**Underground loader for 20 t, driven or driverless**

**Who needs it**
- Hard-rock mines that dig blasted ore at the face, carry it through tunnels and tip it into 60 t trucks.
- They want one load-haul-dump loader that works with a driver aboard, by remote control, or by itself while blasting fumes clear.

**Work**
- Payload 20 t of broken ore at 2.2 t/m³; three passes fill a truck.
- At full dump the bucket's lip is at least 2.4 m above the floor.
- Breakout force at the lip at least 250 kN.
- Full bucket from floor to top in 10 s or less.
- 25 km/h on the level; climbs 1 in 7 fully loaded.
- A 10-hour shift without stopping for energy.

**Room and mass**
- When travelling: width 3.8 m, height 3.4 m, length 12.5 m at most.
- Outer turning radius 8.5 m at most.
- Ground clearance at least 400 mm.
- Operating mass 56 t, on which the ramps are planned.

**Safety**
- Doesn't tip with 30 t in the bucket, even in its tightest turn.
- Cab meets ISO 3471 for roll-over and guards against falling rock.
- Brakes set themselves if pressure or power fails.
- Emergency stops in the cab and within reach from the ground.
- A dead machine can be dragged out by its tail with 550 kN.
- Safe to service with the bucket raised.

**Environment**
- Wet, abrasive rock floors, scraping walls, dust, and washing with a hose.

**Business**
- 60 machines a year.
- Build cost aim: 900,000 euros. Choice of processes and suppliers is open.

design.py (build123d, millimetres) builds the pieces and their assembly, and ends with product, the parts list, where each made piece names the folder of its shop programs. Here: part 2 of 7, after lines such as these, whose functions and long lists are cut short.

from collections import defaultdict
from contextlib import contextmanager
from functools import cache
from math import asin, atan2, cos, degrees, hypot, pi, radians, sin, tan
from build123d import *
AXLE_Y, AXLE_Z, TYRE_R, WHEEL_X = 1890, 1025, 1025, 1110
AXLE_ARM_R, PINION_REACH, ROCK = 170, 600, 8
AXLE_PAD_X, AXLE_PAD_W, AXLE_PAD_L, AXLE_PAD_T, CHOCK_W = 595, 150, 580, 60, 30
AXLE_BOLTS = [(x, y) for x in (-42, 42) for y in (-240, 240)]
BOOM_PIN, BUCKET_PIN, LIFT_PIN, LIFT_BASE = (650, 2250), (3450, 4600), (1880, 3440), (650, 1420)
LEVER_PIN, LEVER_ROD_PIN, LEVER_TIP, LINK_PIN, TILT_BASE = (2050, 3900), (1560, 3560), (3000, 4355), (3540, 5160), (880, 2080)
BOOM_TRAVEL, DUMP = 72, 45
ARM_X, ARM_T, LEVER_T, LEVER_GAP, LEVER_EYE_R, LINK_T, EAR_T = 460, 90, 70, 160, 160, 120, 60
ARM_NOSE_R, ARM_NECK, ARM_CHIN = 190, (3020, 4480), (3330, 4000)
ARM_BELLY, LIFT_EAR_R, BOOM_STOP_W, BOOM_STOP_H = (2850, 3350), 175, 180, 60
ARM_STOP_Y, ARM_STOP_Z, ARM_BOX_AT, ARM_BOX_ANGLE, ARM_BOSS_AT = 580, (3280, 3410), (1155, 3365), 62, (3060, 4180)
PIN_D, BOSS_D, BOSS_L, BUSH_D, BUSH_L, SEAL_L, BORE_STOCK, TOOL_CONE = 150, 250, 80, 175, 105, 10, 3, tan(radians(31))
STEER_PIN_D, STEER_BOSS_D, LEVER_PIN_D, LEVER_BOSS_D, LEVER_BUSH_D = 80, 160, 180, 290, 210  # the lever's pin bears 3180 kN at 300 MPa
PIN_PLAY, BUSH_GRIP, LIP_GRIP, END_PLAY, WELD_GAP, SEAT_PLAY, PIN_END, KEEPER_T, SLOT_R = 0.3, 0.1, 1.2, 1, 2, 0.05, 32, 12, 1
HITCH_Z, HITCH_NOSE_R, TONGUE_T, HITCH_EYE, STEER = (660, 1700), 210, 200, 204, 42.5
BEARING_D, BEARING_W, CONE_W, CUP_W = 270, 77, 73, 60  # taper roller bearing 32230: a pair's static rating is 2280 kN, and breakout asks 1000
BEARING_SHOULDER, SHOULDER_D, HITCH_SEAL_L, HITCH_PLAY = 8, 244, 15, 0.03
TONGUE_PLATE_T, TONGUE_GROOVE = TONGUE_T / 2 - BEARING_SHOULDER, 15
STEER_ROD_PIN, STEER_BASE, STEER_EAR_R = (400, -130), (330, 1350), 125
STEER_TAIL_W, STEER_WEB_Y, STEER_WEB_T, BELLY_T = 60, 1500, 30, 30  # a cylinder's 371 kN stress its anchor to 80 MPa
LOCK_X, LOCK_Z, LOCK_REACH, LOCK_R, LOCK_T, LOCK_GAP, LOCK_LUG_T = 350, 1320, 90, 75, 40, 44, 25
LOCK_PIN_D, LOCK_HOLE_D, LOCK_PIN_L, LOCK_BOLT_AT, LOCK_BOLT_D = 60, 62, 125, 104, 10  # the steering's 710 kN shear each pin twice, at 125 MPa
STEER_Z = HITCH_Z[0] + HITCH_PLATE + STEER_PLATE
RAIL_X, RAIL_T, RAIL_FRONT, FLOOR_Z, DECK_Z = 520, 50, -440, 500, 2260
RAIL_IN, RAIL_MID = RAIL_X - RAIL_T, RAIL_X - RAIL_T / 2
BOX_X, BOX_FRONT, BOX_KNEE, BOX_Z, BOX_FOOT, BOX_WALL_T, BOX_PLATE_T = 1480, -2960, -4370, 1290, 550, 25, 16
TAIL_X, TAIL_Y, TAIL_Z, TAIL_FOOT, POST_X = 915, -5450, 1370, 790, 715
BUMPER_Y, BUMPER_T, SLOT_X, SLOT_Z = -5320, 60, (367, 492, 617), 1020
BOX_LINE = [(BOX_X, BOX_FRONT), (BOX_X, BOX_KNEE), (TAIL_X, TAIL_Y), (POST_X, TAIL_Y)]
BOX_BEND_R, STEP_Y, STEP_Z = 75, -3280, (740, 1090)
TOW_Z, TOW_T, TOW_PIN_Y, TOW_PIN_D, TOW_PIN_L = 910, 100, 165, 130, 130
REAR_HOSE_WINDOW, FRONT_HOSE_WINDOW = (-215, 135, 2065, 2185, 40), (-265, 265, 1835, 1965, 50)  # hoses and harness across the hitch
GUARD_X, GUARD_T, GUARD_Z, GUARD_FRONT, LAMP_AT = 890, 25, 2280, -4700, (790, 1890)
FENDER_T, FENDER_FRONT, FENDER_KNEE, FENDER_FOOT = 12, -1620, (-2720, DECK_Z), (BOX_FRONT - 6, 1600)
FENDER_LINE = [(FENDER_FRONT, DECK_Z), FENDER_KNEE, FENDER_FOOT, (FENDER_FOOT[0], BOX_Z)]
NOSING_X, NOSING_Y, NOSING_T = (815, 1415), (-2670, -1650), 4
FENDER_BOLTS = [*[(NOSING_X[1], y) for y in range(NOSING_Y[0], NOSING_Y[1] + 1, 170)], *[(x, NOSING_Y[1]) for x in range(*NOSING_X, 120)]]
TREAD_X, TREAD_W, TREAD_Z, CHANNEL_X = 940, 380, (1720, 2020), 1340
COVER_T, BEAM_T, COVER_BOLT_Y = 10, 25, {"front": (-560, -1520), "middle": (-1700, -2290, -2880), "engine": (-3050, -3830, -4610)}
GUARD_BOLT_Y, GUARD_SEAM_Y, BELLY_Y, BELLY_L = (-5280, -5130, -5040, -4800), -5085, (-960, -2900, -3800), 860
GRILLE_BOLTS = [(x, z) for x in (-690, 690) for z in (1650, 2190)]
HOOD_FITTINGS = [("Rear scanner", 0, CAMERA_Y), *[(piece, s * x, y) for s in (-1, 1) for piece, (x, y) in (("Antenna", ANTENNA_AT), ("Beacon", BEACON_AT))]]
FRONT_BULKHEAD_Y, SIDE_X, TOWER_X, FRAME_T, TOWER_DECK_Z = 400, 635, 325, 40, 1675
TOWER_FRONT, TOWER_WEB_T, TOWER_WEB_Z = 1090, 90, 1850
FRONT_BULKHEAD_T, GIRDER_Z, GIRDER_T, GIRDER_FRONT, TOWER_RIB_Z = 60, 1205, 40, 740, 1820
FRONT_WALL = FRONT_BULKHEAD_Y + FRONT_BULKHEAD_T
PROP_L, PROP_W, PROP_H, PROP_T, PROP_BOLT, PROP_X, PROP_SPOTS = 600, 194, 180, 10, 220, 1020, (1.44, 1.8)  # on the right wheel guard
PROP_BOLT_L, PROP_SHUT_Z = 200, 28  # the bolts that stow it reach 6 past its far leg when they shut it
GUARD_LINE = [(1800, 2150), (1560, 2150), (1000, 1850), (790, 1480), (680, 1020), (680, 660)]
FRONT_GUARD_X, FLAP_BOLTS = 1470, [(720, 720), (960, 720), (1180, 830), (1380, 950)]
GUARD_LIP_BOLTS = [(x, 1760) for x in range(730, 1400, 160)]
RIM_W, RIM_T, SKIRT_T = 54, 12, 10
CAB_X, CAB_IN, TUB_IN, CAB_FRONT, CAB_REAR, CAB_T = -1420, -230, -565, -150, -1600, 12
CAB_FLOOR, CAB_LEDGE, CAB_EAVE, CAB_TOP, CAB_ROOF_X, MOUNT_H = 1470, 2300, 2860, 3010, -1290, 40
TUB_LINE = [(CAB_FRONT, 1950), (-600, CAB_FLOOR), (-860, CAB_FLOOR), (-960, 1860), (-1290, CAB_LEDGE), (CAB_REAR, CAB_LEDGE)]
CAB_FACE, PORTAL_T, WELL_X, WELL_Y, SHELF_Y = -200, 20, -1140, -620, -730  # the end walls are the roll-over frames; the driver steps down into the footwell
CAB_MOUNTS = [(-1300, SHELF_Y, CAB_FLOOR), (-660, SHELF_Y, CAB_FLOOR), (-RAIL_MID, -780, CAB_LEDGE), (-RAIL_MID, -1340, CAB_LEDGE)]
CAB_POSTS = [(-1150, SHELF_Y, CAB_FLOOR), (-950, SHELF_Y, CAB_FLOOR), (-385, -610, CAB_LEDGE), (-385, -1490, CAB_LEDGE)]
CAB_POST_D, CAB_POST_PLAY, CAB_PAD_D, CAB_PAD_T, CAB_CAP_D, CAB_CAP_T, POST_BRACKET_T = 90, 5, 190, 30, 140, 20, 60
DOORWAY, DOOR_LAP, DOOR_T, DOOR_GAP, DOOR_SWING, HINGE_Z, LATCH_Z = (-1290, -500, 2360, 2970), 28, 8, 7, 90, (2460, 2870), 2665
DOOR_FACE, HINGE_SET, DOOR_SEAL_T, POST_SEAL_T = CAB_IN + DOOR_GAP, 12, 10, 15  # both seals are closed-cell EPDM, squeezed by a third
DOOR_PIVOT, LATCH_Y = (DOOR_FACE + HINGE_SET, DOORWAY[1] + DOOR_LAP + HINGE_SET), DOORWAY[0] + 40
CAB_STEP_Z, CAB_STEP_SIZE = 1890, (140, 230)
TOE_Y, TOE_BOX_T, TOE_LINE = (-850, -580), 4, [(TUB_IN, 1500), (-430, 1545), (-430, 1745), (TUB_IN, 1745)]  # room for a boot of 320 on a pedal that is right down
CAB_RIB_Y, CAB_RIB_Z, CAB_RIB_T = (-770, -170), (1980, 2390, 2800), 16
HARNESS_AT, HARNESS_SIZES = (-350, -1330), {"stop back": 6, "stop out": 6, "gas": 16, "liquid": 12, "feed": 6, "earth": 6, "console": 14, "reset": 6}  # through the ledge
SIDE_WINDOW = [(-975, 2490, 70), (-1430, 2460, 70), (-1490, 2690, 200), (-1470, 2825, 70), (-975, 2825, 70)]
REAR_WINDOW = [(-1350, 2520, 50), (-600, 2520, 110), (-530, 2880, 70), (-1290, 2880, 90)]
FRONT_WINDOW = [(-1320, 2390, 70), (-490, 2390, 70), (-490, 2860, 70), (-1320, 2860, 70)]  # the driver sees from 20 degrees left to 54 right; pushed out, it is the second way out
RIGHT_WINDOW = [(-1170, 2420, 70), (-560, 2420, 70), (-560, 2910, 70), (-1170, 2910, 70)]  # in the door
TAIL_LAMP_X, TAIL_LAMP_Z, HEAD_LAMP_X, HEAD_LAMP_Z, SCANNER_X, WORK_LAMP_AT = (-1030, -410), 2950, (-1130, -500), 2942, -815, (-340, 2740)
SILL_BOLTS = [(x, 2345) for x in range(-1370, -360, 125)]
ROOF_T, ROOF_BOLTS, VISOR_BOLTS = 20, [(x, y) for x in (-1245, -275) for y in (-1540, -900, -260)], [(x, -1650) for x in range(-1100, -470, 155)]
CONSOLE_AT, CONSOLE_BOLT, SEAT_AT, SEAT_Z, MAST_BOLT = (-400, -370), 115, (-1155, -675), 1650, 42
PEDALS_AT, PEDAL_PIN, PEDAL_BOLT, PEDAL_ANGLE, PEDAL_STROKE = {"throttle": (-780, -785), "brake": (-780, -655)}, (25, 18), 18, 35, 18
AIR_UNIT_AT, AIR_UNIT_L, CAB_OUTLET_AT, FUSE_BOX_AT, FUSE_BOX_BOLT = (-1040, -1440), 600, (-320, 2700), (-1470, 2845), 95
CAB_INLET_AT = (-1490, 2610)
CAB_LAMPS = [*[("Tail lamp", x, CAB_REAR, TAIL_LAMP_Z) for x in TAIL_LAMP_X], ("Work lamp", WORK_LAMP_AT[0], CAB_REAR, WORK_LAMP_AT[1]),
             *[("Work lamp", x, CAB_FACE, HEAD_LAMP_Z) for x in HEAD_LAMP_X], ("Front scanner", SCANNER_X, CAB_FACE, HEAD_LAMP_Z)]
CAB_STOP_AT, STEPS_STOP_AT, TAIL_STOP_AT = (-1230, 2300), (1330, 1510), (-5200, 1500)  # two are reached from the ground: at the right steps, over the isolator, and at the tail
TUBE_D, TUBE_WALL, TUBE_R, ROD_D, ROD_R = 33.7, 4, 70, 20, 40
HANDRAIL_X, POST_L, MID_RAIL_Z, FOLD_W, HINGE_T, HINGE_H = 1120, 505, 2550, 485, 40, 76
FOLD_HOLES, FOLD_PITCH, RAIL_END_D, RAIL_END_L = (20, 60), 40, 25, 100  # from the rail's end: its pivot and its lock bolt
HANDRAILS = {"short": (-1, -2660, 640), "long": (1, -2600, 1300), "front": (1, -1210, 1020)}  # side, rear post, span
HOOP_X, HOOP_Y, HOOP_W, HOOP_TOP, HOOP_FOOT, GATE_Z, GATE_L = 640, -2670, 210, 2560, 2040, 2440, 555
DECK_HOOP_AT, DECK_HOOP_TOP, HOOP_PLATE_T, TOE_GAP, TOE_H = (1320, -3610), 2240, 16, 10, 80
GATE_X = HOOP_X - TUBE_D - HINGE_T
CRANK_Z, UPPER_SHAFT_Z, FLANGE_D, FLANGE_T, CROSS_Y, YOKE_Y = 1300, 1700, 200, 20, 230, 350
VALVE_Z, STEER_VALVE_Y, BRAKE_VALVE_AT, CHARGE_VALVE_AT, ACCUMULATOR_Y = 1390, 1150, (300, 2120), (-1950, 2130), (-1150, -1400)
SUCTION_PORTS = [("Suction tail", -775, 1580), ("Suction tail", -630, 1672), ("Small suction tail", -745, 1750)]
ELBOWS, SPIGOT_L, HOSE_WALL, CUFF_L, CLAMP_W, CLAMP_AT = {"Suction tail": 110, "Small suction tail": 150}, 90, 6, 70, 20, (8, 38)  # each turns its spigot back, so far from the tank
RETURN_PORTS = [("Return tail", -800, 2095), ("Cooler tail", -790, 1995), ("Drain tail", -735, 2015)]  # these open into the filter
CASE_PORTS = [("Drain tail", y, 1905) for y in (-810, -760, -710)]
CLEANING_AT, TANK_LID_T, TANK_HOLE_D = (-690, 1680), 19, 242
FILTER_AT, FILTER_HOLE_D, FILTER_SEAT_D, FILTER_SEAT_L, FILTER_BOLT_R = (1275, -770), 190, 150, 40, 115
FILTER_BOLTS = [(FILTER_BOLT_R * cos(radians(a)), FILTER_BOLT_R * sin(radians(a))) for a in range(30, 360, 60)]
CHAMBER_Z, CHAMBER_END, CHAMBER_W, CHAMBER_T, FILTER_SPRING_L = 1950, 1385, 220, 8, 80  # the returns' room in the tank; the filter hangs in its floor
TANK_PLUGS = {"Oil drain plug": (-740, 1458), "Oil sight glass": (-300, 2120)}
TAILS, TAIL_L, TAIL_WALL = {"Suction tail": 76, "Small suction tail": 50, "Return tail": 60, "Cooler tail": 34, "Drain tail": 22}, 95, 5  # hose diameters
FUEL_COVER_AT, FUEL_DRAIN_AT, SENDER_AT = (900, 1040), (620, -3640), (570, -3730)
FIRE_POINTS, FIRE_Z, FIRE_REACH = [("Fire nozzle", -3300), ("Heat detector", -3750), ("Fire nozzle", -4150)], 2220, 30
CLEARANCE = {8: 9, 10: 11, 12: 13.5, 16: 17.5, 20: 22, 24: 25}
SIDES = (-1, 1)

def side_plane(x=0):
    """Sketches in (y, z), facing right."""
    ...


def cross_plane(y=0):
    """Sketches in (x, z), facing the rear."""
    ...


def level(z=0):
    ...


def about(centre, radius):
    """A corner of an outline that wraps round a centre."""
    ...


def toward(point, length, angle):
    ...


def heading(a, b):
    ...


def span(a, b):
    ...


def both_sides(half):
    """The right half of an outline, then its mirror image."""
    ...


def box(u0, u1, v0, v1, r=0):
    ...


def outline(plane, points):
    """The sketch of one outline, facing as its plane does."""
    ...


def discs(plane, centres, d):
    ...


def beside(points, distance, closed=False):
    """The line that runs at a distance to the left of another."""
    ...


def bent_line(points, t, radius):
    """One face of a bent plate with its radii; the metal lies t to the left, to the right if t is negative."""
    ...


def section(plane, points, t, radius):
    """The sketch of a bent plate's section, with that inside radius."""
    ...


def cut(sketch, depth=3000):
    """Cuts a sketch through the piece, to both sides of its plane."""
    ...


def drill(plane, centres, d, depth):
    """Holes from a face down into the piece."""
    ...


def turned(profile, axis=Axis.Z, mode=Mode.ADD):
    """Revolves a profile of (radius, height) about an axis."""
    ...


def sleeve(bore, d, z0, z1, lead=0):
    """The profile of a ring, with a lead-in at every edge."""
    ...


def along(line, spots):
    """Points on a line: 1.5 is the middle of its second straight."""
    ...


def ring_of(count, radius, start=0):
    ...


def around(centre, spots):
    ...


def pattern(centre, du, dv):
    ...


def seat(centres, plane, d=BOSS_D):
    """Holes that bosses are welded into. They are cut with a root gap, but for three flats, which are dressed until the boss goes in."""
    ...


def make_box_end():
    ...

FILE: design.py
def make_fuel_tank_front():
    """Its cleaning cover is reached from the open bay behind the steps"""
    with BuildPart() as p:
        add(make_box_end())
        cut(discs(cross_plane(), [FUEL_COVER_AT], TANK_HOLE_D) + discs(cross_plane(), around(FUEL_COVER_AT, TANK_LID_BOLTS), 12))
    return p.part


def make_step_well():
    with BuildPart() as p:
        extrude(section(level(), [(0, -185), (-150, -185), (-150, 185), (0, 185)], 10, 20), 300, both=True)
    return p.part


def make_step_sole():
    with BuildPart() as p:
        extrude(outline(level(), [(0, -185), (-150, -185, 21), (-150, 185, 21), (0, 185)]), -10)
    return p.part


def rub_bar(front, length, height):
    with BuildPart() as p:
        extrude(section(level(), [(BOX_X, front), BOX_LINE[1], toward(BOX_LINE[1], length, heading(*BOX_LINE[1:3]))], 16, BOX_BEND_R + BOX_WALL_T),
            height / 2, both=True)
    return p.part


def make_wear_bar():
    return rub_bar(-3540, 720, 36)


def make_rim_bar():
    return rub_bar(-3540, 1140, 40)


GRILLE_OPENING = [(540, 1210), (700, TAIL_Z), (705, 1460), (630, 1560), (620, 2150)]


def make_bumper():
    with BuildPart() as p:
        extrude(outline(cross_plane(), both_sides([(210, 910, 30), (260, TAIL_FOOT), (GUARD_X, TAIL_FOOT), (GUARD_X, TAIL_Z), GRILLE_OPENING[1],
            (*GRILLE_OPENING[0], 80)])), BUMPER_T)
        cut([outline(cross_plane(), box(side * x - 40, side * x + 40, SLOT_Z - 110, SLOT_Z + 110, 20)) for side in SIDES for x in SLOT_X])
    return p.part


def make_bumper_post():
    with BuildPart() as p:
        extrude(outline(cross_plane(), box(0, 130, TAIL_FOOT, TAIL_Z)), BUMPER_Y - BUMPER_T - TAIL_Y - BOX_WALL_T)
    return p.part


def make_tow_plate():
    with BuildPart() as p:
        extrude(outline(level(), box(-RAIL_IN, RAIL_IN, 0, 380)), TOW_T)
        seat([(0, TOW_PIN_Y)], level(), TOW_PIN_D)
    return p.part


def make_guard_side():
    with BuildPart() as p:
        extrude(outline(side_plane(), [(BUMPER_Y, BOX_Z), (BUMPER_Y, GUARD_Z), (GUARD_FRONT - 50, GUARD_Z), (GUARD_FRONT + 40, 2200), (-4550, 2150, 20),
            (-4545, 1700, 80), (-4270, BOX_Z + 30), (-4270, BOX_Z)]), GUARD_T / 2, both=True)
        drill(level(GUARD_Z), [(0, y) for y in GUARD_BOLT_Y], 12, 32)
        cut(discs(side_plane(), [(-4830, 1950)], 40))  # lifting hole
        drill(side_plane(GUARD_T / 2), pattern(TAIL_STOP_AT, 55, 0), 8, 19)
    return p.part


LAMP_BOLT = 160


def make_guard_frame():
    with BuildPart() as p:
        extrude(outline(cross_plane(), both_sides([(GUARD_X, GUARD_Z), (GUARD_X, TAIL_Z), *GRILLE_OPENING[1:4], (*GRILLE_OPENING[4], 40)])), 30)
        cut([outline(cross_plane(), box(side * LAMP_AT[0] - 56, side * LAMP_AT[0] + 56, LAMP_AT[1] - 126, LAMP_AT[1] + 126, 25)) for side in SIDES])
        cut(discs(cross_plane(), GRILLE_BOLTS + [c for side in SIDES for c in pattern((side * LAMP_AT[0], LAMP_AT[1]), 0, LAMP_BOLT)], 12))
    return p.part


def make_grille():
    with BuildPart() as p:
        extrude(outline(cross_plane(), both_sides([(720, 2225, 10), (720, BOX_Z + 5), (RAIL_IN - 5, BOX_Z + 5), (RAIL_IN - 5, 1170, 10)])), -10)
        cut([outline(cross_plane(), box(u0, u1, z, z + 26, 8)) for u0, u1 in ((-600, -330), (-300, 300), (330, 600)) for z in range(1330, 2130, 52)])
        cut(discs(cross_plane(), GRILLE_BOLTS, CLEARANCE[12]))
    return p.part


def guard_top(rear, front):
    fittings = [(x, y) for _, x, y in HOOD_FITTINGS if rear < y < front]
    with BuildPart() as p:
        extrude(outline(level(), box(-GUARD_X, GUARD_X, rear, front, 15)), 12)
        cut(discs(level(), [(side * (GUARD_X - GUARD_T / 2), y) for side in SIDES for y in GUARD_BOLT_Y if rear < y < front], CLEARANCE[12]))
        cut(discs(level(), fittings, 30))
        cut(discs(level(), [c for at in fittings for c in pattern(at, MAST_BOLT, 0)], CLEARANCE[8]))
    return p.part


def make_guard_top():
    return guard_top(GUARD_SEAM_Y + 3, GUARD_FRONT - 50)


def make_rear_guard_top():
    return guard_top(BUMPER_Y - 30, GUARD_SEAM_Y - 3)


def make_hood_grip_pad():
    with BuildPart() as p:
        extrude(outline(level(), box(-95, 95, -100, 100, 10)), 3)
    return p.part


def make_camera_hood():
    with BuildPart() as p:
        extrude(section(cross_plane(), [(-105, 0), (-60, 85), (60, 85), (105, 0)], 5, 10), 65, both=True)
    return p.part


def make_hood_beam():
    with BuildPart() as p:
        extrude(outline(side_plane(), box(GUARD_FRONT - 25, BOX_FRONT, DECK_Z - 160, DECK_Z)), BEAM_T / 2, both=True)
        cut(discs(side_plane(), [(y, FIRE_Z) for _, y in FIRE_POINTS], 16))
        drill(level(DECK_Z), [(0, y) for y in COVER_BOLT_Y["engine"]], 12, 32)
    return p.part


def make_hood_cross_beam():
    with BuildPart() as p:
        extrude(outline(cross_plane(), box(GUARD_T - GUARD_X, GUARD_X - GUARD_T, DECK_Z - 160, DECK_Z + 5)), 25)
    return p.part


def cover(which, left, front, rear, sides=SIDES):
    with BuildPart() as p:
        extrude(outline(level(), box(left, RAIL_X, rear, front, 15)), COVER_T)
        cut(discs(level(), [(side * RAIL_MID, y) for side in sides for y in COVER_BOLT_Y[which]], CLEARANCE[12]))
        if which == "engine":
            cut([outline(level(), box(x - 47, x + 47, y - 17, y + 17)) for x in range(-405, 406, 116) for y in range(-4380, -3150, 58)])
        else:
            cut([outline(level(), box(x - 60, x + 60, (front + rear) / 2 - 18, (front + rear) / 2 + 18, 15)) for x in (left + 150, RAIL_X - 150)])  # hand holes
    return p.part


def make_front_cover():
    return cover("front", CAB_IN + 15, RAIL_FRONT, FENDER_FRONT + 5, (1,))


def make_middle_cover():
    return cover("middle", -RAIL_X, FENDER_FRONT - 5, BOX_FRONT + 5)


def make_cover_lug():
    """A lifting and lashing eye."""
    with BuildPart() as p:
        extrude(outline(side_plane(), [(-55, 0), (55, 0), about((0, 28), 27)]), 10, both=True)
        cut(discs(side_plane(), [(0, 28)], 26))
    return p.part


def make_engine_cover():
    return cover("engine", -RAIL_X, BOX_FRONT - 5, GUARD_FRONT - 20)


def make_belly_guard():
    with BuildPart() as p:
        extrude(outline(level(), box(-RAIL_X - 15, RAIL_X + 15, -BELLY_L / 2, BELLY_L / 2, 30)), -20)
        cut(discs(level(), pattern((0, 0), RAIL_MID, BELLY_L / 2 - 60), CLEARANCE[16]))
        cut(discs(level(), [(0, 0)], 120))  # drain
    return p.part


def rear_fender(side):
    with BuildPart() as p:
        extrude(section(side_plane(side * RAIL_X), FENDER_LINE, FENDER_T, 2 * FENDER_T), side * (BOX_X - BOX_WALL_T - RAIL_X))
        cut(discs(level(DECK_Z), [(side * x, y) for x, y in FENDER_BOLTS], 10), 2 * FENDER_T)
        if side > 0:
            cut(discs(cross_plane(FENDER_FOOT[0]), pattern(STEPS_STOP_AT, 55, 0), 8), 2 * FENDER_T)
    return p.part


def make_rear_fender():
    return rear_fender(-1)


def make_right_rear_fender():
    return rear_fender(1)


def make_fender_nosing():
    """A renewable edge along the fender's front and outer side."""
    (inner, x), (rear, front) = NOSING_X, NOSING_Y
    with BuildPart() as p:
        extrude(outline(level(), [(x - 20, rear - 25, 8), (x + 40, rear - 25, 8), (x + 40, front + 25, 8), (inner - 25, front + 25, 8), (inner - 25, front - 20, 8),
            (x - 20, front - 20, 8)]), NOSING_T / 2, both=True)
        cut(discs(level(), FENDER_BOLTS, CLEARANCE[10]))
    return p.part


def edge_strip(line, inner, t, bolts, d):
    """A flat strip that follows a wheel guard's outer edge."""
    with BuildPart() as p:
        extrude(outline(side_plane(), line + [c[:2] for c in inner][::-1]), t / 2, both=True)
        cut(discs(side_plane(), bolts, d))
    return p.part


FENDER_SLOPE = heading(FENDER_FOOT, FENDER_KNEE)
REAR_EDGE = beside(bent_line([*FENDER_LINE[:2], toward(FENDER_FOOT, 30, FENDER_SLOPE)], FENDER_T, 2 * FENDER_T), FENDER_T)
FRONT_EDGE = beside(bent_line(GUARD_LINE[:5], FENDER_T, 2 * FENDER_T), FENDER_T)
REAR_EDGE_BOLTS = along(beside(REAR_EDGE, RIM_W / 2), (0.06, 0.5, 0.93, 1.45, 1.9))
FRONT_EDGE_BOLTS = along(beside(FRONT_EDGE, RIM_W / 2), (0.4, 1.5, 2.5, 3.8))


def make_rear_fender_rim():
    return edge_strip(REAR_EDGE, beside(REAR_EDGE, RIM_W), RIM_T, REAR_EDGE_BOLTS, 10)


def make_rear_fender_skirt():
    return edge_strip(REAR_EDGE, beside(REAR_EDGE, 125), SKIRT_T, REAR_EDGE_BOLTS, CLEARANCE[10])


def on_fender(z):
    return FENDER_FOOT[0] + (z - FENDER_FOOT[1]) / tan(radians(FENDER_SLOPE))


def make_tread():
    back = -105 / tan(radians(FENDER_SLOPE))
    with BuildPart() as p:
        extrude(section(cross_plane(), [(-TREAD_W / 2, -105), (-TREAD_W / 2, 0), (TREAD_W / 2, 0), (TREAD_W / 2, -105)], -6, 12), 190)
        cut(outline(side_plane(), [(1, 1), (-18 / tan(radians(FENDER_SLOPE)), 1), (-18 / tan(radians(FENDER_SLOPE)), -18), (back, -105), (1, -105)]))
        cut(discs(level(), [(x, y) for x in range(-135, 136, 45) for y in (-50, -100, -150)], 28))
    return p.part


def make_fender_channel():
    """Stiffens the back of the fender, and carries its handle."""
    with BuildPart() as p:
        extrude(section(level(), [(-95, 0), (-95, -70), (95, -70), (95, 0)], 6, 12), 310, both=True)
    return p.part


def make_fender_grip_strip():
    with BuildPart() as p:
        extrude(outline(level(), box(-50, 50, -470, 470, 10)), 3)
    return p.part


def make_deck_grip_pad():
    with BuildPart() as p:
        extrude(outline(level(), box(-65, 65, -230, 230, 10)), 3)
    return p.part


# Oil tank, on the right beside the cab

TANK_LINE = [(CAB_FRONT, DECK_Z - FENDER_T), TUB_LINE[0], (-620, CAB_FLOOR - MOUNT_H), (-855, CAB_FLOOR - MOUNT_H), TUB_LINE[3], (-1230, DECK_Z - FENDER_T - 6)]
TANK_SIDE_T, TANK_LID_BOLTS = 12, ring_of(6, 142)


def make_tank_shell():
    with BuildPart() as p:
        extrude(section(side_plane(), TANK_LINE, -10, 20), -CAB_X - RAIL_X - 2 * TANK_SIDE_T)
    return p.part


def tail_bore(name):
    return TAILS[name] - 2 * (HOSE_WALL + 2.5 if name in ELBOWS else TAIL_WALL)


def tank_side(ports):
    with BuildPart() as p:
        extrude(outline(side_plane(), TANK_LINE[:-1] + [(TANK_LINE[-1][0] - 5, DECK_Z - FENDER_T)]), TANK_SIDE_T)
        for tail, y, z in ports:
            cut(discs(side_plane(), [(y, z)], tail_bore(tail)))
    return p.part


def make_tank_side():
    with BuildPart() as p:
        add(tank_side([]))
        cut(discs(side_plane(), [CLEANING_AT], TANK_HOLE_D))
        cut(discs(side_plane(), around(CLEANING_AT, TANK_LID_BOLTS), 12))
        cut(discs(side_plane(), TANK_PLUGS.values(), 24))
    return p.part


def make_tank_port_side():
    return tank_side(SUCTION_PORTS + RETURN_PORTS + CASE_PORTS)


TANK_FILLER_AT = (820, -560)


def make_tank_top():
    with BuildPart() as p:
        extrude(outline(level(), [(RAIL_X, FENDER_FRONT), (BOX_X - BOX_WALL_T, FENDER_FRONT), (BOX_X - BOX_WALL_T, CAB_FRONT + 10, 30),
            (RAIL_X, CAB_FRONT + 10)]), -FENDER_T)
        cut(discs(level(), [TANK_FILLER_AT], 100))
        cut(discs(level(), [FILTER_AT], FILTER_HOLE_D) + discs(level(), around(FILTER_AT, FILTER_BOLTS), 12))
    return p.part


def chamber_plan(out=0):
    rear, front = (FILTER_AT[1] + way * (CHAMBER_W / 2 + out) for way in SIDES)
    return [(RAIL_X + TANK_SIDE_T, rear), (CHAMBER_END + out, rear), (CHAMBER_END + out, front), (RAIL_X + TANK_SIDE_T, front)]


def make_return_chamber():
    """Welded tight under the tank's top, round the return ports. The oil leaves it only through the filter."""
    with BuildPart() as p:
        extrude(section(level(CHAMBER_Z), chamber_plan(), -CHAMBER_T, CHAMBER_W / 2 - 15), DECK_Z - FENDER_T - CHAMBER_Z)
    return p.part


def make_return_chamber_floor():
    with BuildPart() as p:
        extrude(outline(level(CHAMBER_Z), chamber_plan(2 * CHAMBER_T)), -CHAMBER_T)
        cut(discs(level(), [FILTER_AT], FILTER_SEAT_D + 20))
    return p.part


# Handrails

def tube_along(points, d=TUBE_D, wall=TUBE_WALL, radius=TUBE_R):
    with BuildPart() as p:
        with BuildLine() as path:
            FilletPolyline(*points, radius=radius)
        with BuildSketch(Plane(points[0], z_dir=Vector(points[1]) - Vector(points[0]))):
            Circle(d / 2)
            if wall:
                Circle(d / 2 - wall, mode=Mode.SUBTRACT)
        sweep(path=path.line)
    return p.part


def straight_tube(length, d=TUBE_D, wall=TUBE_WALL):
    with BuildPart() as p:
        turned(sleeve(d - 2 * wall, d, 0, length))
    return p.part


def u_path(width, leg, other=None):
    """A U in the plane of y and z whose back lies at z = leg."""
    return [(0, 0, 0), (0, 0, leg), (0, width, leg), (0, width, leg - (other or leg))]


PATHS = {"Gate hoop": u_path(HOOP_W, HOOP_TOP - HOOP_FOOT, HOOP_TOP - DECK_Z), "Deck hoop": u_path(HOOP_W, DECK_HOOP_TOP - BOX_Z - HOOP_PLATE_T),
    "Gate": u_path(2 * GATE_X, GATE_L),
         "Hood handle": u_path(230, 100), "Fender handle": u_path(560, 85), "Grab handle": u_path(440, 85),
             **{f"{name.title()} top rail": u_path(length - HINGE_T - TUBE_D, FOLD_W) for name, (_, _, length) in HANDRAILS.items()}}


def folding_rail(name):
    """Lies folded down for the tunnel. With its lock bolts moved to the upper holes, it stands up."""
    with BuildPart() as p:
        add(tube_along(PATHS[name]))
        cut(discs(cross_plane(), [(0, z) for z in FOLD_HOLES], CLEARANCE[10]))
    return p.part


def make_rail_end():
    """Fills the tube where the bolts clamp it."""
    with BuildPart() as p:
        extrude(discs(level(), [(0, 0)], RAIL_END_D), RAIL_END_L)
        cut(discs(cross_plane(), [(0, z) for z in FOLD_HOLES], CLEARANCE[10]))
    return p.part


def make_short_top_rail():
    return folding_rail("Short top rail")


def make_long_top_rail():
    return folding_rail("Long top rail")


def make_front_top_rail():
    return folding_rail("Front top rail")


def make_gate():
    return folding_rail("Gate")


def make_gate_hoop():
    return tube_along(PATHS["Gate hoop"])


def make_deck_hoop():
    return tube_along(PATHS["Deck hoop"])


def make_hood_handle():
    return tube_along(PATHS["Hood handle"], ROD_D, 0, ROD_R)


def make_fender_handle():
    return tube_along(PATHS["Fender handle"], ROD_D, 0, ROD_R)


def make_grab_handle():
    return tube_along(PATHS["Grab handle"], ROD_D, 0, ROD_R)


TUBES = {"Rail post": POST_L, "Gate bar": 2 * GATE_X - TUBE_D, **{f"{name.title()} knee rail": length - TUBE_D for name, (_, _, length) in HANDRAILS.items()}}


def make_rail_post():
    return straight_tube(TUBES["Rail post"])


def make_gate_bar():
    return straight_tube(TUBES["Gate bar"])


def make_short_knee_rail():
    return straight_tube(TUBES["Short knee rail"])


def make_long_knee_rail():
    return straight_tube(TUBES["Long knee rail"])


def make_front_knee_rail():
    return straight_tube(TUBES["Front knee rail"])


def toe_board(rail):
    with BuildPart() as p:
        extrude(outline(side_plane(), box(0, TUBES[f"{rail} knee rail"], TOE_GAP, TOE_GAP + TOE_H)), 3, both=True)
    return p.part


def make_toe_board():
    return toe_board("Short")


def make_long_toe_board():
    return toe_board("Long")


def make_front_toe_board():
    return toe_board("Front")


def make_deck_hoop_plate():
    with BuildPart() as p:
        extrude(outline(level(), box(-35, 35, -40, HOOP_W + 40, 25)), -HOOP_PLATE_T)
    return p.part


def make_hoop_foot():
    with BuildPart() as p:
        extrude(outline(level(), [(RAIL_X, -35), (HOOP_X + 35, -35, 15), (HOOP_X + 35, 35, 15), (RAIL_X, 35)]), -20)
    return p.part


def make_rail_hinge():
    with BuildPart() as p:
        extrude(outline(cross_plane(), box(-HINGE_H / 2, HINGE_H / 2, -HINGE_H / 2, HINGE_H / 2, 15)), HINGE_T / 2, both=True)
        cut(discs(cross_plane(), pattern((0, 0), FOLD_PITCH / 2, FOLD_PITCH / 2), 10))
    return p.part


# Cab

def window_hole(plane, window):
    cut(outline(plane, window), 2 * CAB_T)


CAB_SECTION = [(CAB_X, CAB_FLOOR), (CAB_X, CAB_EAVE), (CAB_ROOF_X, CAB_TOP), (CAB_IN, CAB_TOP)]
CAB_INSIDE = beside(bent_line(CAB_SECTION, -CAB_T, 2 * CAB_T), -CAB_T)
BELOW_TUB = [(CAB_FRONT, CAB_FLOOR - 1), *TUB_LINE, (CAB_REAR, CAB_FLOOR - 1)]
TUB_INSIDE = beside(TUB_LINE, -CAB_T)
CAB_SILL_Z = TUB_INSIDE[1][1] + (CAB_FACE - TUB_INSIDE[1][0]) * tan(radians(heading(TUB_INSIDE[1], TUB_INSIDE[0])))  # where the front wall meets the tub
HARNESS_LEADS = {name: toward(HARNESS_AT, 30, 90 + 360 * n / len(HARNESS_SIZES)) for n, name in enumerate(HARNESS_SIZES)}
PEDAL_BOLTS = [c for at in PEDALS_AT.values() for c in pattern(at, 0, PEDAL_BOLT)]


def mounting_holes(height):
    for spots, d in ((CAB_MOUNTS, CLEARANCE[16]), (CAB_POSTS, CAB_POST_D + 2 * CAB_POST_PLAY)):
        cut(discs(level(height), [(x, y) for x, y, z in spots if z == height], d), 2 * CAB_T)


def make_cab_shell():
    """Left wall and roof in one plate."""
    with BuildPart() as p:
        extrude(section(cross_plane(CAB_FRONT), CAB_SECTION, -CAB_T, 2 * CAB_T), CAB_FRONT - CAB_REAR)
        cut(outline(side_plane(CAB_X), BELOW_TUB), 2 * CAB_T)
        window_hole(side_plane(CAB_X), SIDE_WINDOW)
        window_hole(level(CAB_TOP), box(CAB_ROOF_X + 80, CAB_IN - 80, CAB_REAR + 100, CAB_FACE - 100, 60))  # the seat goes in here
        cut(discs(level(CAB_TOP), ROOF_BOLTS, 12), 2 * CAB_T)
    return p.part


def make_cab_right_wall():
    """Steps over the frame's rail."""
    with BuildPart() as p:
        extrude(section(cross_plane(CAB_FACE), [(TUB_IN, CAB_FLOOR), (TUB_IN, CAB_LEDGE), (CAB_IN, CAB_LEDGE), (CAB_IN, CAB_TOP - CAB_T)], CAB_T, 2 * CAB_T),
            CAB_FACE - CAB_REAR)
        cut(outline(side_plane(TUB_IN), [*TUB_LINE[2:4], (-1260, CAB_LEDGE - 40), (CAB_REAR, CAB_LEDGE - 40), (CAB_REAR, CAB_FLOOR)]), 2 * CAB_T)
        window_hole(side_plane(CAB_IN), box(*DOORWAY, 60))
        window_hole(side_plane(TUB_IN), box(*TOE_Y, TOE_LINE[0][1], TOE_LINE[-1][1], 25))
        for at in (CAB_INLET_AT, CAB_OUTLET_AT):
            cut(discs(side_plane(CAB_IN), [at], 44) + discs(side_plane(CAB_IN), pattern(at, 0, 75), 8), 2 * CAB_T)
        cut(discs(side_plane(CAB_IN), pattern(FUSE_BOX_AT, 0, FUSE_BOX_BOLT), 8), 2 * CAB_T)
        cut(discs(level(CAB_LEDGE), [HARNESS_AT], 90), 2 * CAB_T)
        mounting_holes(CAB_LEDGE)
        cut(discs(level(CAB_LEDGE), pattern(CONSOLE_AT, CONSOLE_BOLT, 0), 12), 2 * CAB_T)
    return p.part


def make_cab_tub():
    with BuildPart() as p:
        extrude(section(side_plane(CAB_X + CAB_T), TUB_LINE, -CAB_T, 2 * CAB_T), TUB_IN - CAB_X - 2 * CAB_T)
        cut(outline(level(CAB_FLOOR), box(WELL_X - CAB_T, 0, WELL_Y, 0)))
        mounting_holes(CAB_FLOOR)
        cut(discs(level(CAB_FLOOR), PEDAL_BOLTS, 8), 2 * CAB_T)
        cut(discs(level(CAB_LEDGE), pattern(AIR_UNIT_AT, AIR_UNIT_L / 2 + 25, 0), 12), 2 * CAB_T)
    return p.part


def make_footwell_floor():
    with BuildPart() as p:
        extrude(outline(level(CAB_FLOOR), box(WELL_X - CAB_T, TUB_IN - CAB_T, WELL_Y, CAB_FACE)), CAB_T)
    return p.part


def make_toe_box():
    """Reaches through the rail's window, so that boots and pedals have their whole stroke."""
    with BuildPart() as p:
        extrude(section(cross_plane(TOE_Y[1]), TOE_LINE, -TOE_BOX_T, 2 * TOE_BOX_T), TOE_Y[1] - TOE_Y[0])
    return p.part


def make_toe_box_side():
    (_, foot), *rest = beside(bent_line(TOE_LINE, -TOE_BOX_T, 2 * TOE_BOX_T), -TOE_BOX_T)
    with BuildPart() as p:
        extrude(outline(cross_plane(), [(TUB_IN, foot - 1), *rest]), TOE_BOX_T / 2, both=True)
    return p.part


def make_cab_step():
    """In the footwell's corner, half way down from the ledge."""
    w, l = CAB_STEP_SIZE
    with BuildPart() as p:
        extrude(outline(level(), [(0, 0), (-w, 0), (-w, -l, 40), (0, -l)]), -12)
        cut([outline(level(), box(x - 12, x + 12, 40 - l, -40, 10)) for x in (32 - w / 2, -32 - w / 2)])
    return p.part


def make_footwell_side():
    with BuildPart() as p:
        extrude(outline(side_plane(WELL_X), [TUB_INSIDE[1], (CAB_FACE, CAB_FLOOR + CAB_T), (CAB_FACE, CAB_SILL_Z)]), -CAB_T)
    return p.part


def make_cab_front():
    left, right, top, floor = CAB_X + CAB_T, CAB_IN - CAB_T, CAB_TOP - CAB_T, CAB_FLOOR + CAB_T
    lamps = [(x, z) for _, x, y, z in CAB_LAMPS if y == CAB_FACE]
    with BuildPart() as p:
        extrude(outline(cross_plane(), [(left, CAB_SILL_Z), *CAB_INSIDE[1:3], (right, top), (right, CAB_LEDGE + CAB_T, 2 * CAB_T),
            (TUB_IN - CAB_T, CAB_LEDGE + CAB_T, 3 * CAB_T), (TUB_IN - CAB_T, floor), (WELL_X, floor), (WELL_X, CAB_SILL_Z)]), PORTAL_T)
        window_hole(cross_plane(), FRONT_WINDOW)
        cut(discs(cross_plane(), [c for at in lamps for c in pattern(at, 75, 0)] + pattern(CAB_STOP_AT, 55, 0), 8))
        cut(discs(cross_plane(), lamps, 30))
    return p.part

def make_cab_rear():
    left, right, top = CAB_X + CAB_T, CAB_IN - CAB_T, CAB_TOP - CAB_T
    with BuildPart() as p:
        extrude(outline(cross_plane(), [(left, CAB_LEDGE + CAB_T), *CAB_INSIDE[1:3], (right, top), (right, CAB_LEDGE + CAB_T, 2 * CAB_T)]), -PORTAL_T)
        window_hole(cross_plane(), REAR_WINDOW)
        lamps = [*[(x, TAIL_LAMP_Z) for x in TAIL_LAMP_X], WORK_LAMP_AT]
        cut(discs(cross_plane(), [c for at in lamps for c in pattern(at, 75, 0)], 8))
        cut(discs(cross_plane(), lamps, 30))
        cut(discs(cross_plane(), SILL_BOLTS, 10))
    return p.part


def make_cab_sill():
    """Holds the rubber apron that closes the gap under the cab."""
    with BuildPart() as p:
        extrude(outline(cross_plane(), box(SILL_BOLTS[0][0] - 40, SILL_BOLTS[-1][0] + 40, SILL_BOLTS[0][1] - 25, SILL_BOLTS[0][1] + 25, 5)), 5)
        cut(discs(cross_plane(), SILL_BOLTS, CLEARANCE[10]))
    return p.part


def make_cab_apron():
    with BuildPart() as p:
        extrude(outline(cross_plane(), box(SILL_BOLTS[0][0] - 40, SILL_BOLTS[-1][0] + 40, DECK_Z + COVER_T + 4, SILL_BOLTS[0][1] + 25)), 5)
        cut(discs(cross_plane(), SILL_BOLTS, CLEARANCE[10]))
    return p.part


def make_cab_roof():
    """Guards against falling rock, and stands out over the lamps."""
    with BuildPart() as p:
        extrude(outline(level(), box(CAB_ROOF_X + 20, CAB_IN, CAB_REAR - 70, CAB_FRONT + 110, 50)), ROOF_T)
        cut(discs(level(), ROOF_BOLTS + VISOR_BOLTS, CLEARANCE[12]))
    return p.part


def make_lamp_visor():
    with BuildPart() as p:
        extrude(outline(level(), box(CAB_ROOF_X + 70, CAB_IN - 50, VISOR_BOLTS[0][1] - 20, VISOR_BOLTS[0][1] + 20, 10)), -20)
        cut(discs(level(), VISOR_BOLTS, 12))
    return p.part


def make_seat_plate():
    edge = lambda a, b: a[0] + (b[0] - a[0]) * (SEAT_Z - 12 - a[1]) / (b[1] - a[1])
    with BuildPart() as p:
        extrude(outline(level(), box(SEAT_AT[0] - 150, SEAT_AT[0] + 150, edge(*TUB_INSIDE[2:4]), edge(*TUB_INSIDE[0:2]))), -12)
        cut(discs(level(), pattern(SEAT_AT, 110, 170), 12))
    return p.part


def make_door():
    with BuildPart() as p:
        extrude(outline(side_plane(DOOR_FACE), grown(box(*DOORWAY, 5), DOOR_LAP)), DOOR_T)
        window_hole(side_plane(DOOR_FACE), RIGHT_WINDOW)
        window_hole(side_plane(DOOR_FACE), box(LATCH_Y - 29, LATCH_Y + 29, LATCH_Z - 39, LATCH_Z + 39, 8))
    return p.part


def make_door_seal():
    """Glued round the doorway, and drawn free: the latched door presses it to the gap."""
    with BuildPart() as p:
        extrude(outline(side_plane(CAB_IN), grown(box(*DOORWAY, 60), 18)), DOOR_SEAL_T)
        cut(outline(side_plane(CAB_IN), grown(box(*DOORWAY, 60), 6)))
    return p.part


def make_post_seal():
    """Round a post, between the frame and the cab's pad. It is drawn free, and follows the cab on its mounts."""
    with BuildPart() as p:
        extrude(discs(level(), [(0, 0)], CAB_POST_D + 60), POST_SEAL_T)
        cut(discs(level(), [(0, 0)], CAB_POST_D + 24))
    return p.part


def make_door_stop():
    """The open door's face lies against it."""
    with BuildPart() as p:
        extrude(outline(cross_plane(DOOR_PIVOT[1] - HINGE_SET + DOOR_T), [(CAB_IN, -40), (CAB_IN + 90, -40, 20), (CAB_IN + 90, 40, 20), (CAB_IN, 40)]), -20)
    return p.part


def make_cab_rib():
    with BuildPart() as p:
        extrude(outline(side_plane(), box(*CAB_RIB_Y, -18, 18, 8)), -CAB_RIB_T)
    return p.part


def make_cab_corner_plate():
    with BuildPart() as p:
        extrude(outline(side_plane(CAB_X), box(CAB_REAR, TUB_LINE[4][0] + 20, CAB_LEDGE, CAB_LEDGE + 100, 8)), -10)
    return p.part


def make_cab_corner_block():
    """Takes the knocks on the tub's front corner."""
    nose, z = TUB_LINE[0]
    with BuildPart() as p:
        extrude(outline(side_plane(CAB_X), [(nose, z + 25), (nose, z), *along(TUB_LINE, [90 / (z - CAB_FLOOR)]), (nose + 60, z - 90, 10), (nose + 60, z + 25, 10)]), 60)
    return p.part


def grown(window, by):
    return beside(window, by if heading(*window[:2]) % 360 > 90 else -by, closed=True)


def window_frame(window):
    with BuildPart() as p:
        extrude(outline(level(), grown(window, 20)), 5)
        cut(outline(level(), grown(window, -4)))
    return p.part


def make_side_window_frame():
    return window_frame(SIDE_WINDOW)


def make_window_surround():
    """A raised plate round the side window, up to the eave."""
    with BuildPart() as p:
        extrude(outline(side_plane(CAB_X), [(-910, 2420, 110), (-1545, 2410, 60), (-1545, 2835), (-910, 2835)]), -6)
        cut(outline(side_plane(CAB_X), grown(SIDE_WINDOW, 22)))
    return p.part


def make_rear_window_frame():
    return window_frame(REAR_WINDOW)


def make_rear_hose_guard():
    """Keeps the hoses off the plate's cut edge."""
    return window_frame(box(*REAR_HOSE_WINDOW))


def make_front_hose_guard():
    return window_frame(box(*FRONT_HOSE_WINDOW))


def make_cab_grommet():
    with BuildPart() as p:
        extrude(discs(level(), [HARNESS_AT], 130), 5)
        for name, d in HARNESS_SIZES.items():
            cut(discs(level(), [HARNESS_LEADS[name]], d))
    return p.part


# Front frame

def make_front_side():
    pad = AXLE_Z + AXLE_ARM_R + AXLE_PAD_T
    with BuildPart() as p:
        extrude(outline(side_plane(), [(FRONT_BULKHEAD_Y, FLOOR_Z), (FRONT_BULKHEAD_Y, 2060), about(BOOM_PIN, 195), (1150, 2160, 300), (1900, 2160, 100),
            (AXLE_Y + 300, 1500, 200), (AXLE_Y + 300, pad),
                                       (AXLE_Y - 340, pad, 10), (AXLE_Y - 340, FLOOR_Z, 5)]), FRAME_T / 2, both=True)
        seat([BOOM_PIN, LIFT_BASE], side_plane())
        cut(discs(side_plane(), [TILT_BASE], PIN_D + 20))  # the tilt cylinder's pin goes in here
    return p.part


def make_inner_tower():
    with BuildPart() as p:
        extrude(outline(side_plane(), [(FRONT_WALL, GIRDER_Z), (FRONT_WALL, 2060), about(BOOM_PIN, 175), (TOWER_FRONT + 20, 2160, 120),
            (TOWER_FRONT + 20, TOWER_DECK_Z - 70, 15), (GIRDER_FRONT, GIRDER_Z)]), FRAME_T / 2, both=True)
        seat([BOOM_PIN, LIFT_BASE], side_plane())
        cut(discs(side_plane(), [TILT_BASE], PIN_D + 10))
    return p.part


def make_tower_girder():
    """The towers stand on it. With the upper tongue and the ribs it takes their push out to the side plates"""
    with BuildPart() as p:
        extrude(outline(level(GIRDER_Z), box(FRAME_T - SIDE_X, SIDE_X - FRAME_T, FRONT_WALL, GIRDER_FRONT)), -GIRDER_T)
    return p.part


def make_tower_rib():
    """From tower to side plate, behind the lift cylinder"""
    half = (SIDE_X - FRAME_T - TOWER_X) / 2
    with BuildPart() as p:
        extrude(outline(level(), box(-half, half, FRONT_WALL, GIRDER_FRONT - 20)), GIRDER_T)
    return p.part


def make_front_bulkhead():
    with BuildPart() as p:
        extrude(outline(cross_plane(), box(FRAME_T - SIDE_X, SIDE_X - FRAME_T, FLOOR_Z, 2050)), -FRONT_BULKHEAD_T)
        cut([outline(cross_plane(), box(side * 325 - 165, side * 325 + 165, STEER_Z - 105, STEER_Z + 150, 40)) for side in SIDES])
        cut(discs(cross_plane(), [(0, AXLE_Z)], FLANGE_D + 10))
        cut(outline(cross_plane(), box(*FRONT_HOSE_WINDOW)))
        cut(discs(cross_plane(), pattern((0, AXLE_Z), 105, 105), 16) + discs(cross_plane(), pattern((0, VALVE_Z), 170, 60), CLEARANCE[16]))
    return p.part


def tongue_plate(t, bore, inset=0):
    """Its root is a beam from one side plate to the other."""
    with BuildPart() as p:
        extrude(outline(level(), both_sides([(SIDE_X - FRAME_T, FRONT_BULKHEAD_Y), (SIDE_X - FRAME_T, FRONT_BULKHEAD_Y - 30 + inset),
            (HITCH_NOSE_R - inset, 220 + inset, 150), about((0, 0), HITCH_NOSE_R - inset)])), t / 2, both=True)
        cut(discs(level(), [(0, 0)], bore))
    return p.part


def make_tongue():
    """One above the core and one below, each with a bearing cup. All four are bored in line after welding."""
    r, end = (BEARING_D - BUSH_GRIP) / 2, TONGUE_PLATE_T / 2
    with BuildPart() as p:
        add(tongue_plate(TONGUE_PLATE_T, 2 * r))
        turned([(0, end - 1), (r, end - 1), (r + 1, end), (0, end)], mode=Mode.SUBTRACT)
    return p.part


def make_tongue_core():
    """The shoulder between the two cups. Set back all round, it leaves the groove for the weld that joins the three plates"""
    return tongue_plate(2 * BEARING_SHOULDER, SHOULDER_D, TONGUE_GROOVE)


STOP_AT = toward((0, 0), hypot(*STEER_ROD_PIN), heading((0, 0), STEER_ROD_PIN) + STEER)


def make_steering_stop():
    with BuildPart() as p:
        extrude(outline(level(), both_sides([(75, FRONT_BULKHEAD_Y), (50, STOP_AT[1] + STEER_EAR_R + 0.5)])), EAR_T / 2, both=True)
    return p.part


def make_front_steering_ear():
    """Its front edge bears on the steering web, and its tail runs back along the side plate to the bulkhead"""
    wall, tail = SIDE_X - FRAME_T, SIDE_X - FRAME_T - STEER_TAIL_W
    with BuildPart() as p:
        extrude(outline(level(), [(wall, FRONT_WALL), (wall, STEER_WEB_Y), (STEER_BASE[0] - STEER_EAR_R, STEER_WEB_Y), about(STEER_BASE, STEER_EAR_R),
            (STEER_BASE[0] + STEER_EAR_R, STEER_BASE[1] - STEER_EAR_R, 120), (tail, 850, 400), (tail, FRONT_WALL)]), EAR_T / 2, both=True)
        seat([STEER_BASE], level(), STEER_BOSS_D)
    return p.part


def make_steering_web():
    """Ties the four ears to the belly and to both side plates. The axle's pinion lies in its saddle"""
    wall = SIDE_X - FRAME_T
    with BuildPart() as p:
        extrude(outline(cross_plane(STEER_WEB_Y), both_sides([(wall, FLOOR_Z + BELLY_T), (wall, AXLE_Z), (185, AXLE_Z), (150, AXLE_Z - 175, 100)])), -STEER_WEB_T)
    return p.part


def make_tower_deck():
    with BuildPart() as p:
        extrude(outline(level(), box(FRAME_T - TOWER_X, TOWER_X - FRAME_T, FRONT_WALL, TOWER_FRONT)), -50)
        cut([outline(level(), box(x - half, x + half, 520, 790, 35)) for x, half in ((-200, 40), (0, 70), (200, 40))])  # hoses
    return p.part


def make_tower_web():
    """With deck and bulkhead it takes the tilt cylinder's push into the towers."""
    with BuildPart() as p:
        extrude(outline(cross_plane(TOWER_FRONT), box(FRAME_T - TOWER_X, TOWER_X - FRAME_T, TOWER_DECK_Z, TOWER_WEB_Z)), TOWER_WEB_T)
    return p.part


def make_tilt_ear():
    back, front = FRONT_WALL, TOWER_FRONT - TOWER_WEB_T
    with BuildPart() as p:
        extrude(outline(side_plane(), [(back, TOWER_DECK_Z), (front, TOWER_DECK_Z), (front, TOWER_WEB_Z), about(TILT_BASE, 170),
            (back, FRONT_HOSE_WINDOW[2] - 5)]), EAR_T / 2, both=True)
        seat([TILT_BASE], side_plane())
    return p.part


def make_front_belly():
    with BuildPart() as p:
        extrude(outline(level(), box(FRAME_T - SIDE_X, SIDE_X - FRAME_T, FRONT_WALL, STEER_WEB_Y + STEER_WEB_T + 15)), BELLY_T)
        cut(discs(level(), [(0, 800)], 300))  # drain and hand hole
        cut(discs(level(), pattern((0, STEER_VALVE_Y), 100, 45), CLEARANCE[12]))
    return p.part


def axle_pad_blank(stock=0):
    half = AXLE_PAD_L / 2 + CHOCK_W
    with BuildPart() as p:
        extrude(outline(level(-stock), box(-AXLE_PAD_W / 2, AXLE_PAD_W / 2, -half, half, 5)), AXLE_PAD_T + stock)
    return p.part


def make_axle_pad():
    """Both pads are faced and tapped after welding."""
    with BuildPart() as p:
        add(axle_pad_blank())
        cut(discs(level(), AXLE_BOLTS, 24))
    return p.part


def make_axle_chock():
    """Set hard against the bolted axle and then welded, it takes the wheels' pull off the bolts."""
    with BuildPart() as p:
        extrude(outline(level(), box(15 - AXLE_PAD_W / 2, AXLE_PAD_W / 2 - 15, -CHOCK_W / 2, CHOCK_W / 2)), -25)
    return p.part


def make_boom_stop():
    """The arm's edge comes down on it 7 mm before the lift pistons bottom"""
    lowered = lambda point: toward(BOOM_PIN, span(BOOM_PIN, point), heading(BOOM_PIN, point) - BOOM_TRAVEL)
    belly, eye, foot = lowered(ARM_BELLY), lowered(LIFT_PIN), AXLE_Z + AXLE_ARM_R + AXLE_PAD_T
    edge = heading(belly, eye) + degrees(asin(LIFT_EAR_R / span(belly, eye)))
    face = [toward(belly, (z - belly[1]) / sin(radians(edge)), edge) for z in (foot, foot + BOOM_STOP_H)]
    with BuildPart() as p:
        extrude(outline(side_plane(), [(AXLE_Y - 10, foot), *face, (AXLE_Y - 10, foot + BOOM_STOP_H)]), BOOM_STOP_W / 2, both=True)
    return p.part


def make_boom_prop():
    """Rides on the wheel guard. For work under the boom it is laid over a lift rod, between gland and fork, and its two bolts shut it behind the rod."""
    with BuildPart() as p:
        extrude(section(side_plane(), [(-PROP_W / 2, 0), (-PROP_W / 2, PROP_H), (PROP_W / 2, PROP_H), (PROP_W / 2, 0)], -PROP_T, 2 * PROP_T), PROP_L / 2, both=True)
        cut(discs(level(), pattern((0, 0), PROP_BOLT, 0), CLEARANCE[16]))
        for side, d in zip(SIDES, (CLEARANCE[16], 16)):
            cut(discs(cross_plane(side * PROP_W / 2), pattern((0, PROP_SHUT_Z), PROP_BOLT - 40, 0), d), 2 * PROP_T)
    return p.part


def make_lock_lug():
    with BuildPart() as p:
        extrude(outline(level(), [(LOCK_R + 25, LOCK_REACH), (-LOCK_R - 25, LOCK_REACH), about((0, 0), LOCK_R)]), LOCK_LUG_T / 2, both=True)
        cut(discs(level(), [(0, 0)], LOCK_HOLE_D))
    return p.part


def make_hitch_lock():
    """Rides across the front frame's two forks. For service its left end is swung into the rear frame's fork, which lies as far away."""
    with BuildPart() as p:
        extrude(outline(level(), [about((s * LOCK_X, 0), LOCK_R) for s in SIDES]), LOCK_T)
        cut(discs(level(), pattern((0, 0), LOCK_X, 0), LOCK_HOLE_D + WELD_GAP))
    return p.part


def make_lock_pin():
    r = LOCK_PIN_D / 2
    with BuildPart() as p:
        turned([(0, -LOCK_PIN_L), (r - 4, -LOCK_PIN_L), (r, 8 - LOCK_PIN_L), (r, 0), (r + 9, 0), (r + 10, 1), (r + 10, 23), (r + 8, 25), (0, 25)])
        cut(discs(cross_plane(), [(0, -LOCK_BOLT_AT)], CLEARANCE[LOCK_BOLT_D]))
    return p.part


def on_guard(x, spot):
    """A plane on the wheel guard's back."""
    return Plane((x, *along(GUARD_LINE, [spot])[0]), (1, 0, 0), (0, *toward((0, 0), 1, heading(*GUARD_LINE[int(spot):int(spot) + 2]) - 90)))


def prop_seats(side):
    return [on_guard(PROP_X, spot) for spot in PROP_SPOTS if side > 0]


def front_guard(side):
    foot = cross_plane(GUARD_LINE[-1][0])
    with BuildPart() as p:
        extrude(section(side_plane(side * SIDE_X), GUARD_LINE, FENDER_T, 2 * FENDER_T), side * (FRONT_GUARD_X - SIDE_X))
        cut(outline(foot, [(side * x, z) for x, z in ((FRONT_GUARD_X, 950), (1030, GUARD_LINE[-1][1]), (FRONT_GUARD_X, GUARD_LINE[-1][1]))]), 2 * FENDER_T)
        cut(discs(foot, [(side * x, z) for x, z in FLAP_BOLTS], CLEARANCE[10]), 2 * FENDER_T)
        for plane in prop_seats(side):
            cut(discs(plane, pattern((0, 0), PROP_BOLT, 0), 16), 2 * FENDER_T)
        cut(discs(level(GUARD_LINE[0][1]), [(side * x, y) for x, y in GUARD_LIP_BOLTS], CLEARANCE[10]), 2 * FENDER_T)
        cut(outline(on_guard(side * SIDE_X, 3.2), box(-35, 35, -55, 55, 8)), 2 * FENDER_T)  # clears the lift cylinder's boss
    return p.part


def make_left_wheel_guard():
    return front_guard(-1)


def make_right_wheel_guard():
    return front_guard(1)


def make_guard_channel():
    """Stiffens the back of the wheel guard."""
    with BuildPart() as p:
        extrude(section(side_plane(), [(-60, 0), (-60, 50), (60, 50), (60, 0)], -5, 10), 340, both=True)
    return p.part


def make_wheel_guard_rim():
    return edge_strip(FRONT_EDGE, beside(FRONT_EDGE, RIM_W), RIM_T, FRONT_EDGE_BOLTS, 10)


def make_wheel_guard_skirt():
    return edge_strip(FRONT_EDGE, [toward((AXLE_Y, AXLE_Z), TYRE_R + 30, a) for a in range(95, 181, 17)], SKIRT_T, FRONT_EDGE_BOLTS, CLEARANCE[10])


def make_mud_flap():
    with BuildPart() as p:
        extrude(outline(cross_plane(), box(SIDE_X + 15, FRONT_GUARD_X - 15, 510, 990, 30)), 5, both=True)
        cut(discs(cross_plane(), FLAP_BOLTS, CLEARANCE[10]))
    return p.part


def make_wheel_guard_lip():
    with BuildPart() as p:
        extrude(outline(level(), box(SIDE_X + 15, FRONT_GUARD_X - 25, GUARD_LINE[0][0] - 80, GUARD_LINE[0][0] + 30, 10)), SKIRT_T / 2, both=True)
        cut(discs(level(), GUARD_LIP_BOLTS, CLEARANCE[10]))
    return p.part


# Boom and linkage

def make_lift_arm():
    top = [about(BOOM_PIN, 200), (640, 2880, 1500), (815, ARM_STOP_Z[0]), (ARM_STOP_Y + 60, ARM_STOP_Z[0]), (ARM_STOP_Y + 60, ARM_STOP_Z[1]),
        (900, ARM_STOP_Z[1]), (1230, 3880, 1300), (1880, 4370, 220), (2520, 3900, 260), (*ARM_NECK, 500)]
    under = [about(BUCKET_PIN, ARM_NOSE_R), (*ARM_CHIN, 1200), (*ARM_BELLY, 700), about(LIFT_PIN, LIFT_EAR_R), (1640, 3330, 60), (1190, 2760, 1500)]
    with BuildPart() as p:
        extrude(outline(side_plane(), top + under), ARM_T / 2, both=True)
        seat([BOOM_PIN, LIFT_PIN, BUCKET_PIN], side_plane())
        cut(discs(side_plane(), [LEVER_PIN], LEVER_PIN_D + 10))  # the lever's pin goes in here
    return p.part


def make_arm_pad():
    """Caps the horn on the arm's back."""
    with BuildPart() as p:
        extrude(outline(cross_plane(ARM_STOP_Y), box(-65, 65, *ARM_STOP_Z, 8)), -60)
    return p.part
